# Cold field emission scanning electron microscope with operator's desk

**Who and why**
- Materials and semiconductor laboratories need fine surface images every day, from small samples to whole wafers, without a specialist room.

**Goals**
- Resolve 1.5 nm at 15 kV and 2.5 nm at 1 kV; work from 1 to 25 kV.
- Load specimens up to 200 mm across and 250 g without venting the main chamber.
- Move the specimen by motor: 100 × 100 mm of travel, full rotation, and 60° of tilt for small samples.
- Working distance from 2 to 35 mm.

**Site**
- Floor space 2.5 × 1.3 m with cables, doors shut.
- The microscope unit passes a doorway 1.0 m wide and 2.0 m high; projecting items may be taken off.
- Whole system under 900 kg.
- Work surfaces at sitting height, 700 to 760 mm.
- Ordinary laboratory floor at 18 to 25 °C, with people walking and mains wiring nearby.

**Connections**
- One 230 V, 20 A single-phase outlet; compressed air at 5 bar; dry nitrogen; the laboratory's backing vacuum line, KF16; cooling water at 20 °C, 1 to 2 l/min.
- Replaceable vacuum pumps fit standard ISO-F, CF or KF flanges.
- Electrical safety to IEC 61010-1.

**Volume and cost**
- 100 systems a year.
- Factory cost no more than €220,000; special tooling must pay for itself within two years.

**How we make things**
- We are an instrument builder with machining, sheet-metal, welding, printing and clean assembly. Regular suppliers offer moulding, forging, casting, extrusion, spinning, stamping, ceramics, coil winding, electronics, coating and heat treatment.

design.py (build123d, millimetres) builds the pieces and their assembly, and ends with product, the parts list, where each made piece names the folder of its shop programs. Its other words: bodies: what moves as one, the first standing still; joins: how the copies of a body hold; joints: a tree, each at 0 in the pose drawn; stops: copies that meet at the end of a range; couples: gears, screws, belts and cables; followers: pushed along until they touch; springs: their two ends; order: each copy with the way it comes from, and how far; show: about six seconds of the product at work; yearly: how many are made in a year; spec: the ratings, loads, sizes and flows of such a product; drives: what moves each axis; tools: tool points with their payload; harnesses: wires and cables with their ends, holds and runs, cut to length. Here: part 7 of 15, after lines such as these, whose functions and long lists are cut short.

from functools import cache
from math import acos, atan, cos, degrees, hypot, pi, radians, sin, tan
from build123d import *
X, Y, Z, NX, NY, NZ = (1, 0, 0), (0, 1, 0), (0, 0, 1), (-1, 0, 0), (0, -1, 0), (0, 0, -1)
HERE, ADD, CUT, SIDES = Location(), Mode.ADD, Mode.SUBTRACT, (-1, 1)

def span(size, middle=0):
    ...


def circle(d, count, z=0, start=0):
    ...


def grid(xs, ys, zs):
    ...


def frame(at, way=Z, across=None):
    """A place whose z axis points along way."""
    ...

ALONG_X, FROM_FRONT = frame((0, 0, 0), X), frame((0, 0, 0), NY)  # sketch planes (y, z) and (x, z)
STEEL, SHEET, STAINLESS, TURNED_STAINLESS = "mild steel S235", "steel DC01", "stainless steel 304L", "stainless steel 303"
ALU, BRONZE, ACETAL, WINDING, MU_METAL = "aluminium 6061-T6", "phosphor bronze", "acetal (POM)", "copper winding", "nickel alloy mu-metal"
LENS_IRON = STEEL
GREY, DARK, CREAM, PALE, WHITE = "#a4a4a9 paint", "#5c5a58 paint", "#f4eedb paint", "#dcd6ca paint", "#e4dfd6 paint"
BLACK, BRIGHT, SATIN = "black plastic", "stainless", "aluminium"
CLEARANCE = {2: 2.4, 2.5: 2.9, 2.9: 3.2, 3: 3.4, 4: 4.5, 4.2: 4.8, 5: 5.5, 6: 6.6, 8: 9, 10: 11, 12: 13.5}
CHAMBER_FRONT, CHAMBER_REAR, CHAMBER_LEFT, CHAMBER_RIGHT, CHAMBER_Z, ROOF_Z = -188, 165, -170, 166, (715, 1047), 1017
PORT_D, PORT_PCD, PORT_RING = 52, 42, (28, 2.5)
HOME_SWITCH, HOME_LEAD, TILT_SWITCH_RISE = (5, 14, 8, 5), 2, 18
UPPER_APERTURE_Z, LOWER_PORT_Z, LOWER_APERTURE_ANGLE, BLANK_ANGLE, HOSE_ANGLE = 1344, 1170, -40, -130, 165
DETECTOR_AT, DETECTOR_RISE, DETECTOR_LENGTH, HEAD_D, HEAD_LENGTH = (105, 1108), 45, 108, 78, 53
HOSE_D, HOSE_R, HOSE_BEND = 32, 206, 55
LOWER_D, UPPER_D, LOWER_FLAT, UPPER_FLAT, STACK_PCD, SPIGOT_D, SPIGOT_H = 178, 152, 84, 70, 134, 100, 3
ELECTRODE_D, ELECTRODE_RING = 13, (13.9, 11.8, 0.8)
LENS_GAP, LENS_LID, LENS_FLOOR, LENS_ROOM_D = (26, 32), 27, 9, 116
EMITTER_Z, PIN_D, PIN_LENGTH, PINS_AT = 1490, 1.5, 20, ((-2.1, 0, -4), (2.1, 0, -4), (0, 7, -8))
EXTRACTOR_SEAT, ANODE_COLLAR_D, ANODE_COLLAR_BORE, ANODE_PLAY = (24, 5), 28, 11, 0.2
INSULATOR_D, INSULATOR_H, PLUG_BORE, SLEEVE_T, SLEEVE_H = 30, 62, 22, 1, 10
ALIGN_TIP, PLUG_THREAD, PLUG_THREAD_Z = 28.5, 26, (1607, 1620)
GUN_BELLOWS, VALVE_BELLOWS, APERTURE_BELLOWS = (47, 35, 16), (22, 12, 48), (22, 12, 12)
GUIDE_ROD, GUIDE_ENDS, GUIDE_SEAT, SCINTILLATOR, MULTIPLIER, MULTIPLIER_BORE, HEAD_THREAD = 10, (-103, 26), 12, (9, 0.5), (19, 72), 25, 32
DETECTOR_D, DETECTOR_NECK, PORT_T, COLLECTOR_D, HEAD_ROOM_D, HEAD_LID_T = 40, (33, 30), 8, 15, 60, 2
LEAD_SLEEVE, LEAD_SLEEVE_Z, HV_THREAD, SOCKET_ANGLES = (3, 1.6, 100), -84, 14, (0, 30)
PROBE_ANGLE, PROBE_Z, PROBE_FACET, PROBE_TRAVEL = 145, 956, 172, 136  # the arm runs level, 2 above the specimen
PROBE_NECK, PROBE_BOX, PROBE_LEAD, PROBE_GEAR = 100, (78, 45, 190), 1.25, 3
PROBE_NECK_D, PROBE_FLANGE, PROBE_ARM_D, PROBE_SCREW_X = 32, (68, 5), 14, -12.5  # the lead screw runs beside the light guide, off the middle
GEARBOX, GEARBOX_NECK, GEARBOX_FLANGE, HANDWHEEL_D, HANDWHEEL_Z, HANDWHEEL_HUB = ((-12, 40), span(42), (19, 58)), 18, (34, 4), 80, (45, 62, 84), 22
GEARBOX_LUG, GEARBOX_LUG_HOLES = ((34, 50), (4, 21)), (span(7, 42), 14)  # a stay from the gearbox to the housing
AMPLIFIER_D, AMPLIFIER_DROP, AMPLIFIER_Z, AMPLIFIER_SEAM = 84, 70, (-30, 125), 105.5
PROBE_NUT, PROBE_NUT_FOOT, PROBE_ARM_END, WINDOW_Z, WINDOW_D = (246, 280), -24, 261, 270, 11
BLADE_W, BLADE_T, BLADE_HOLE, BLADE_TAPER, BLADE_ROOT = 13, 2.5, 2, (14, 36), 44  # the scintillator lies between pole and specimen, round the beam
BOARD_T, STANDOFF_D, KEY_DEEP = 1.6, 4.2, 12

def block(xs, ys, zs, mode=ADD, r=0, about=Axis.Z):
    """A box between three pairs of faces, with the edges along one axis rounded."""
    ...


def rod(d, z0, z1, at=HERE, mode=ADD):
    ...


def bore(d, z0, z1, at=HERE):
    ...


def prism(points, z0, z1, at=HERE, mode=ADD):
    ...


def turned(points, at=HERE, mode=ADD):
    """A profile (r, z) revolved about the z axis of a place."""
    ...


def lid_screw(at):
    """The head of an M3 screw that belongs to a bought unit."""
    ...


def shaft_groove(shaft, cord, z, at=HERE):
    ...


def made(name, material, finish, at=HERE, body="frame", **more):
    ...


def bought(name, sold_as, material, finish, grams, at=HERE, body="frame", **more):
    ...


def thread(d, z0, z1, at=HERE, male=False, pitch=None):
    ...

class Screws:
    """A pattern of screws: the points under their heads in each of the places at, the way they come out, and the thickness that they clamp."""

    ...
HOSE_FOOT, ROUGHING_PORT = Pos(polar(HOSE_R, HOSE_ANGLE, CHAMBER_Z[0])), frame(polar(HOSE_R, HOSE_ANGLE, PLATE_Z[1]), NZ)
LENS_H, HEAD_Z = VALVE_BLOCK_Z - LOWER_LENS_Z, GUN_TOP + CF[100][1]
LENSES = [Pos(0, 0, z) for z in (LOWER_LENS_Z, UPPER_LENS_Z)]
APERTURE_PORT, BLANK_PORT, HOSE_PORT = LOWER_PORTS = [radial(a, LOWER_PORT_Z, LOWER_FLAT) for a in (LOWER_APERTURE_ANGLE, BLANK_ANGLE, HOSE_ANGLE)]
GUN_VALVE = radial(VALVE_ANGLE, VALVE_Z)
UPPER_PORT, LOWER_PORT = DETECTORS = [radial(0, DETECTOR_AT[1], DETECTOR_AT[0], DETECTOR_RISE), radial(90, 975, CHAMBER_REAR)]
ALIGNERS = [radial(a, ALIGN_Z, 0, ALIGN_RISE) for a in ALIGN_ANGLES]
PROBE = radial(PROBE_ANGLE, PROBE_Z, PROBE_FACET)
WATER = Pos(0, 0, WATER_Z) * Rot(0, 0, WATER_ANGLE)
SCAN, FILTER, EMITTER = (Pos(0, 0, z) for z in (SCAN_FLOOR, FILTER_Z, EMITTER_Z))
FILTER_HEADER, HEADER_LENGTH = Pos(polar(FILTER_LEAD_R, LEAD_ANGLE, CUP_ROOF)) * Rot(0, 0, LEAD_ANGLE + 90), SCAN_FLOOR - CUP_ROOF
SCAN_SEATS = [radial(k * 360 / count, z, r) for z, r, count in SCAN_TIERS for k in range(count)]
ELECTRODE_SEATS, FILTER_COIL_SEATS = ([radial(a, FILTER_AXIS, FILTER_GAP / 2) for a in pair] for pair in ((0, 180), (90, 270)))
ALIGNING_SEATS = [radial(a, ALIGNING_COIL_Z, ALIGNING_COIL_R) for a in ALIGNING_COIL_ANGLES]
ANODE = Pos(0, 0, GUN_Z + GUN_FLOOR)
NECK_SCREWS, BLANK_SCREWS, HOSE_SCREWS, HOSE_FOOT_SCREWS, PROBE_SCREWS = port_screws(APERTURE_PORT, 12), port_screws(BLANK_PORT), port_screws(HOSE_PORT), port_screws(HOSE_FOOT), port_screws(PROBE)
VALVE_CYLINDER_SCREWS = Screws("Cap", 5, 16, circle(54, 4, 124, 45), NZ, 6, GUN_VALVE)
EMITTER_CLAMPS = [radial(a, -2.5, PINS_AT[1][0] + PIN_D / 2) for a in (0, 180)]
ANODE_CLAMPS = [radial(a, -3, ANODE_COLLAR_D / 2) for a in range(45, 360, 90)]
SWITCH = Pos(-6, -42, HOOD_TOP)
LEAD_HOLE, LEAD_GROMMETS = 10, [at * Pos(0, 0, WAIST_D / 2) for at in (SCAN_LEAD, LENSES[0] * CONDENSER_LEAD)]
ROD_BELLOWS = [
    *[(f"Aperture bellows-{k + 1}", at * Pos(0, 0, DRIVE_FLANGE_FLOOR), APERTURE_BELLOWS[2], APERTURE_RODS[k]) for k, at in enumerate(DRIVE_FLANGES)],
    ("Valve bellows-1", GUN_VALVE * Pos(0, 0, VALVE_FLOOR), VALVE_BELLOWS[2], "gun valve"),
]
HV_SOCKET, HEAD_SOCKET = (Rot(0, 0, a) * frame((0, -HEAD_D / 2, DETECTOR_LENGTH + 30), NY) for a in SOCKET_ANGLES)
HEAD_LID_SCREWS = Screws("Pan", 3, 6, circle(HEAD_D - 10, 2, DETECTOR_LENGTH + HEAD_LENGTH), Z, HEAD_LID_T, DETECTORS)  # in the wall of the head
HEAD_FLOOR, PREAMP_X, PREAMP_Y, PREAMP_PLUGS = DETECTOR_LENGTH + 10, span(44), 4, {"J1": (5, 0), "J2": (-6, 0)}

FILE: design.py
PREAMP_SCREWS = Screws("Pan", 3, 6, grid(PREAMP_X, PREAMP_Y, HEAD_FLOOR + BOARD_T), Z, BOARD_T, DETECTORS)


def make_detector_head():
    z, top, room = DETECTOR_LENGTH, DETECTOR_LENGTH + HEAD_LENGTH - HEAD_LID_T, HEAD_ROOM_D / 2
    with BuildPart() as head:
        turned([(HEAD_THREAD / 2, z), (HEAD_D / 2, z, 2), (HEAD_D / 2, top), (room, top), (room, HEAD_FLOOR), (HEAD_THREAD / 2, HEAD_FLOOR)])
        bore(10, -12, 1, HEAD_SOCKET)
        bore(HV_THREAD, -12, 1, HV_SOCKET)
        HEAD_LID_SCREWS.tap()
        PREAMP_SCREWS.tap()
    return head.part


def make_preamp_board():
    with BuildPart() as board:
        block(span(52), span(20, PREAMP_Y), (0, BOARD_T), r=4)
        bore(3.2, 0, BOARD_T, [Pos(x, PREAMP_Y, 0) for x in PREAMP_X])
    return board.part


def make_detector_socket():
    with BuildPart() as socket:
        turned([(0, -9), (5, -9), (5, 0), (7, 0), (7, 2), (0, 2)])
    return socket.part


def make_high_voltage_socket():
    r = HV_THREAD / 2
    with BuildPart() as socket:
        turned([(0, -10), (r, -10), (r, 0), (r + 2, 0), (r + 2, 2), (0, 2)])
    return socket.part


def make_detector_lid():
    with BuildPart() as lid:
        rod(HEAD_D, DETECTOR_LENGTH + HEAD_LENGTH - HEAD_LID_T, DETECTOR_LENGTH + HEAD_LENGTH)
        HEAD_LID_SCREWS.clear()
    return lid.part


def make_column_hose():
    reach, drop = HOSE_R - LOWER_FLAT, LOWER_PORT_Z - CHAMBER_Z[0]
    with BuildPart() as hose:
        with BuildLine() as way:
            FilletPolyline((0, 0, 0), (0, 0, reach), (0, -drop, reach), radius=HOSE_BEND)
        path = way.wire()
        with BuildSketch():
            Circle(HOSE_D / 2 - 2)
        sweep(path=path)
        rod(HOSE_D, -1.2, 1.2, [frame(path @ (s / path.length), path % (s / path.length), X) for s in range(30, 230, 5)])
        rod(PORT_D, 0, 8, [HERE, HOSE_PORT.inverse() * HOSE_FOOT])
        with BuildSketch():
            Circle(12)
        sweep(path=path, mode=CUT)
        HOSE_SCREWS.clear()
        HOSE_FOOT_SCREWS.clear(HOSE_PORT)
    return hose.part


PROBE_END = PROBE_NECK + PROBE_BOX[2]
PROBE_SCREW, HANDWHEEL = Pos(PROBE_SCREW_X, 0, 0), frame((PROBE_SCREW_X, 0, PROBE_END + 36), X)
HANDWHEEL_SET = frame((0, 3, 52), Y)
PROBE_BOX_SCREWS = Screws("Cap", 4, 12, grid(span(50), span(26), PROBE_NECK - 5), NZ, 5, PROBE)
PROBE_GEAR_SCREWS = Screws("Cap", 3, 10, circle(26, 4, PROBE_END + 4, 45)[:2] + grid(*GEARBOX_LUG_HOLES, PROBE_END + 4), Z, 4, PROBE * PROBE_SCREW)
PROBE_END_SCREW = Screws("Cap", 3, 8, [(-34, 0, PROBE_END - 3)], Z, 0, PROBE)

PROBE_CAN_SCREWS = Screws("Cap", 4, 12, grid(span(12), PROBE_NUT_FOOT - 4, PROBE_NUT[0] + 8), NY, 4, PROBE, "probe")
PROBE_SET, PROBE_BEAM = frame((0, -(PROBE_ARM_D - 0.05) / 2, (PROBE_NUT[0] + PROBE_ARM_END) / 2), NY), PROBE_TRAVEL - PROBE_FACET
PROBE_BLADE, PROBE_GUIDE_END, PROBE_WINDOW = Pos(0, 0, PROBE_BEAM), WINDOW_Z + GUIDE_ROD / 2, frame((0, 0, WINDOW_Z), NY)
PROBE_GUIDE = GUIDE_ROD, PROBE_GUIDE_END - PROBE_BEAM - BLADE_ROOT
PROBE_SWITCH, PROBE_OUTLET = frame((17, 12, PROBE_NUT[0] - 10), NY, Z), frame((PROBE_BOX[0] / 2, 6, PROBE_NUT[0] - 46), X)  # senses the nut when the arm is right out
PROBE_SWITCH_SCREW = Screws("Cap", 3, 10, [(0, 0, HOME_SWITCH[3])], Z, HOME_SWITCH[3], PROBE * PROBE_SWITCH)


def make_probe_neck():
    with BuildPart() as neck:
        rod(PORT_D, 0, PORT_T)
        rod(PROBE_NECK_D, 0, PROBE_NECK)
        rod(PROBE_FLANGE[0], PROBE_NECK - PROBE_FLANGE[1], PROBE_NECK)
        bore(PROBE_ARM_D, 0, PROBE_NECK)
        shaft_groove(PROBE_ARM_D, 2, PROBE_NECK - 12)
        PROBE_SCREWS.clear()
        PROBE_BOX_SCREWS.clear()
    return neck.part


def make_probe_housing():
    w, h, _ = PROBE_BOX
    front = PROBE_NUT[0] - PROBE_TRAVEL
    with BuildPart() as housing:
        block(span(w), span(h), (PROBE_NECK, PROBE_END), r=2)
        block((-26, 33), (-h, 12), (front, PROBE_NUT[1]), CUT, 5.2, Axis.Y)
        bore(6, -8, 0, PROBE_OUTLET)
        bore(PROBE_ARM_D + 1, PROBE_NECK, front)
        bore(8.1, PROBE_NUT[1], PROBE_END, PROBE_SCREW)
        for pattern in (PROBE_BOX_SCREWS, PROBE_GEAR_SCREWS, PROBE_SWITCH_SCREW, PROBE_END_SCREW):
            pattern.tap(PROBE)
        bore(PROBE_END_SCREW.head + 1, 0, 3, PROBE_END_SCREW.own)
    return housing.part


def make_probe_arm():  # the light guide is cemented into it along its length
    with BuildPart() as arm:
        rod(PROBE_ARM_D - 0.05, PROBE_BEAM + BLADE_TAPER[1], PROBE_ARM_END)
        bore(GUIDE_ROD + 0.2, PROBE_BEAM, PROBE_ARM_END)
    return arm.part


def make_probe_blade():  # flush with the underside of the light guide, to which its root is cemented
    r, (thin, full) = GUIDE_ROD / 2, BLADE_TAPER
    with BuildPart() as blade:
        rod(GUIDE_ROD - 0.1, thin, BLADE_ROOT)
        prism([(BLADE_T - r, thin), (r, full), (r, thin)], -r, r, ALONG_X, CUT)
        rod(BLADE_W, r - BLADE_T, r, FROM_FRONT)
        block(span(BLADE_W), (-r, BLADE_T - r), (0, full))
        bore(BLADE_HOLE, 0, r, FROM_FRONT)
    return blade.part


def make_probe_guide():  # in one length from the blade; its end, ground at 45 degrees and mirrored, turns the light
    d, length = PROBE_GUIDE
    with BuildPart() as guide:
        rod(d, 2, length)
        split(bisect_by=Plane((0, 0, d / 2), z_dir=(0, -1, 1)), keep=Keep.TOP)
    return guide.part


def make_probe_nut():
    with BuildPart() as nut:
        block((PROBE_SCREW_X - 6.5, 12), (PROBE_NUT_FOOT, 11.9), PROBE_NUT)
        bore(PROBE_ARM_D, PROBE_NUT[0], PROBE_ARM_END)
        bore(GUIDE_ROD + 0.2, PROBE_ARM_END, PROBE_GUIDE_END + 1)
        bore(WINDOW_D + 0.1, 0, -PROBE_NUT_FOOT, PROBE_WINDOW)
        bore(8, *PROBE_NUT, PROBE_SCREW)
        bore(8.5, PROBE_NUT[0], PROBE_ARM_END, PROBE_SCREW)
        bore(3, -2, 8, PROBE_SET)
        bore(CLEARANCE[3], 8, -PROBE_NUT_FOOT, PROBE_SET)
        PROBE_CAN_SCREWS.tap()
    return nut.part


def make_probe_gearbox():
    xs, ys, zs = [PROBE_SCREW_X + x for x in GEARBOX[0]], GEARBOX[1], [PROBE_END + z for z in GEARBOX[2]]
    with BuildPart() as box:
        rod(GEARBOX_FLANGE[0], PROBE_END, PROBE_END + GEARBOX_FLANGE[1], PROBE_SCREW)
        rod(GEARBOX_NECK, PROBE_END, zs[0], PROBE_SCREW)
        block(xs, ys, zs, r=1.5)
        lug_xs, lug_ys = [PROBE_SCREW_X + x for x in GEARBOX_LUG[0]], GEARBOX_LUG[1]
        block(lug_xs, lug_ys, (PROBE_END, PROBE_END + PROBE_GEAR_SCREWS.grip), r=1)
        block(lug_xs, (lug_ys[0] + 1, lug_ys[0] + 4), (PROBE_END, zs[0] + 4))
        lid_screw(frame((xs[1] - 8, ys[1], zs[0] + 10), Y))
        lid_screw(Pos(xs[1] - 8, -4, zs[1]))
        bore(8.1, PROBE_END, PROBE_END + 33, PROBE_SCREW)
        bore(6.1, -6, GEARBOX[0][1], HANDWHEEL)
        PROBE_GEAR_SCREWS.clear(PROBE)
    return box.part


def make_probe_spindle():
    with BuildPart() as spindle:
        rod(8, PROBE_NUT[0] - PROBE_TRAVEL + 0.5, PROBE_END + 32.9)
    return spindle.part


def make_handwheel_shaft():
    with BuildPart() as shaft:
        rod(5.98, -5.9, HANDWHEEL_Z[1])
    return shaft.part


def make_handwheel():
    (back, web, face), hub, rim = HANDWHEEL_Z, HANDWHEEL_HUB / 2, HANDWHEEL_D / 2
    with BuildPart() as wheel:
        turned([(3, back), (hub, back), (hub, web), (rim, web, 2), (rim, face, 2), (0, face), (0, web + 4), (2.9, web + 4), (2.9, web + 1), (3, web + 1)])
        rod(12, face, face + 10, Pos(12 - rim, 0, 0))
        bore(4, -2, 10, HANDWHEEL_SET)
    return wheel.part


def make_probe_amplifier():
    axis, r, (front, back, seam) = Pos(0, -AMPLIFIER_DROP, 0), AMPLIFIER_D / 2, (PROBE_END + z for z in (*AMPLIFIER_Z, AMPLIFIER_SEAM))
    with BuildPart() as can:
        turned([(0, front), (r, front), (r, seam - 0.5), (r - 0.5, seam), (r, seam + 0.5), (r, back, 2), (0, back)], axis)
        block(span(36), (-40, PROBE_NUT_FOOT), (front, PROBE_NUT[1]))
        block(span(36), (PROBE_NUT_FOOT - PROBE_CAN_SCREWS.grip, PROBE_NUT_FOOT), PROBE_NUT)
        rod(WINDOW_D, 2, -PROBE_NUT_FOOT, PROBE_WINDOW)  # its window, on which the guide beds in optical grease
        bore(GUIDE_ROD, *PROBE_NUT)
        rod(16, back, back + 12, [axis * Pos(x, 10, 0) for x in span(42)])
        for y in (14, 28):
            lid_screw(axis * Pos(0, y, back))
        PROBE_CAN_SCREWS.clear()
    return can.part


made("Objective yoke", LENS_IRON, "nickel")
made("Objective pole", LENS_IRON, "nickel")
made("Gap ring", BRONZE, "bronze")
made("Objective coil", WINDING, "copper")
made("Cooling pipe", "copper", "copper", WATER)
made("Field filter", STAINLESS, BRIGHT, FILTER)
made("Electrode ring", "PEEK", "#b8a583 plastic", [FILTER * p for p in ELECTRODE_SEATS])
made("Filter electrode", STAINLESS, BRIGHT, [FILTER * p * Pos(0, 0, ELECTRODE_RING[2]) for p in ELECTRODE_SEATS])
made("Detector section", STAINLESS, BRIGHT)
bought("Filter feedthrough", "hermetic weld-in feedthrough, four glass-sealed pins in a 304L shell of 10, 500 V 2 A, leak under 1e-9 mbar l/s", "stainless steel 304", BRIGHT, 9, FILTER_HEADER)
made("Liner tube", STAINLESS, BRIGHT)
made("Scan former", "PEEK", "#b8a583 plastic", SCAN)
SCAN_COILS, FILTER_COILS, ALIGNING_COILS = (made("Scan coil", WINDING, "copper", seats) for seats in ([SCAN * p for p in SCAN_SEATS], [FILTER * p for p in FILTER_COIL_SEATS], ALIGNING_SEATS))
made("Aperture section", STAINLESS, BRIGHT)
made("Condenser yoke", LENS_IRON, "nickel", LENSES)
made("Condenser lid", LENS_IRON, "nickel", LENSES)
made("Pole spacer", BRONZE, "bronze", LENSES)
made("Condenser coil", WINDING, "copper", [p * Pos(0, 0, LENS_FLOOR) for p in LENSES])
made("Valve section", STAINLESS, BRIGHT)
made("Monitor section", STAINLESS, BRIGHT)
made("Gun chamber", STAINLESS, BRIGHT)
made("Gun flange", STAINLESS, BRIGHT, threads=thread(6, 30, 49, ALIGNERS))
made("Gun bellows", "stainless steel 316L", BRIGHT, Pos(0, 0, HEAD_Z - GUN_BELLOWS[2]))
made("Gun head", STAINLESS, BRIGHT, threads=thread(26, 1609, 1620, male=True, pitch=1))
made("Gun insulator", "ceramic Al2O3", "white ceramic", EMITTER)
made("Insulator sleeve", "nickel alloy Kovar", BRIGHT, EMITTER * Pos(0, 0, INSULATOR_H))
made("Gun pin", "nickel alloy Kovar", "gold", [EMITTER * Pos(p) for p in PINS_AT])
bought("Emitter", "cold field emitter, single-crystal tungsten on a two-pin base", "tungsten", "bright steel", 1.5, EMITTER, threads=thread(3, -0.5, 2.1, EMITTER_CLAMPS))
made("Anode collar", "nickel alloy Kovar", BRIGHT, EMITTER)
made("Extraction anode", "molybdenum", BRIGHT, EMITTER, threads=thread(3, ANODE_PLAY, 3, ANODE_CLAMPS))
made("Second anode", "molybdenum", BRIGHT, ANODE)
made("Aligning screw", TURNED_STAINLESS, "blackened steel", ALIGNERS, threads=thread(6, ALIGN_TIP, 55, male=True))
made("Aligning handle", "PA12", BLACK, ALIGNERS)
bought("High voltage plug", "screened high-voltage plug 30 kV, three cores, with greased rubber cone and moulded angle boot", "silicone", "#96918a plastic", 420, threads=thread(26, 1608, 1620, pitch=1))
bought("Cap switch", "plunger interlock switch on its bracket, 250 V 5 A", "PBT", "#2b2f3a plastic", 40, SWITCH)
made("Lens collar", MU_METAL, WHITE)
made("Waist shield", MU_METAL, WHITE)
bought("Lead grommet", f"open grommet for a hole of {LEAD_HOLE} in sheet of 1.5, bore 6", "silicone", "black rubber", 0.4, LEAD_GROMMETS)
made("Column hood", MU_METAL, WHITE)
made("Hood cap", MU_METAL, WHITE)
made("Valve neck", STAINLESS, BRIGHT, GUN_VALVE)
made("Valve slide", BRONZE, "bronze", GUN_VALVE, "gun valve", threads=thread(8, 127.5, 135, male=True))
made("Valve bellows", "stainless steel 316L", BRIGHT, ROD_BELLOWS[2][1])
bought("Valve cylinder", "air cylinder 50 x 25, spring extended, with position switches", "aluminium", SATIN, 900, GUN_VALVE, threads=VALVE_CYLINDER_SCREWS.threads())
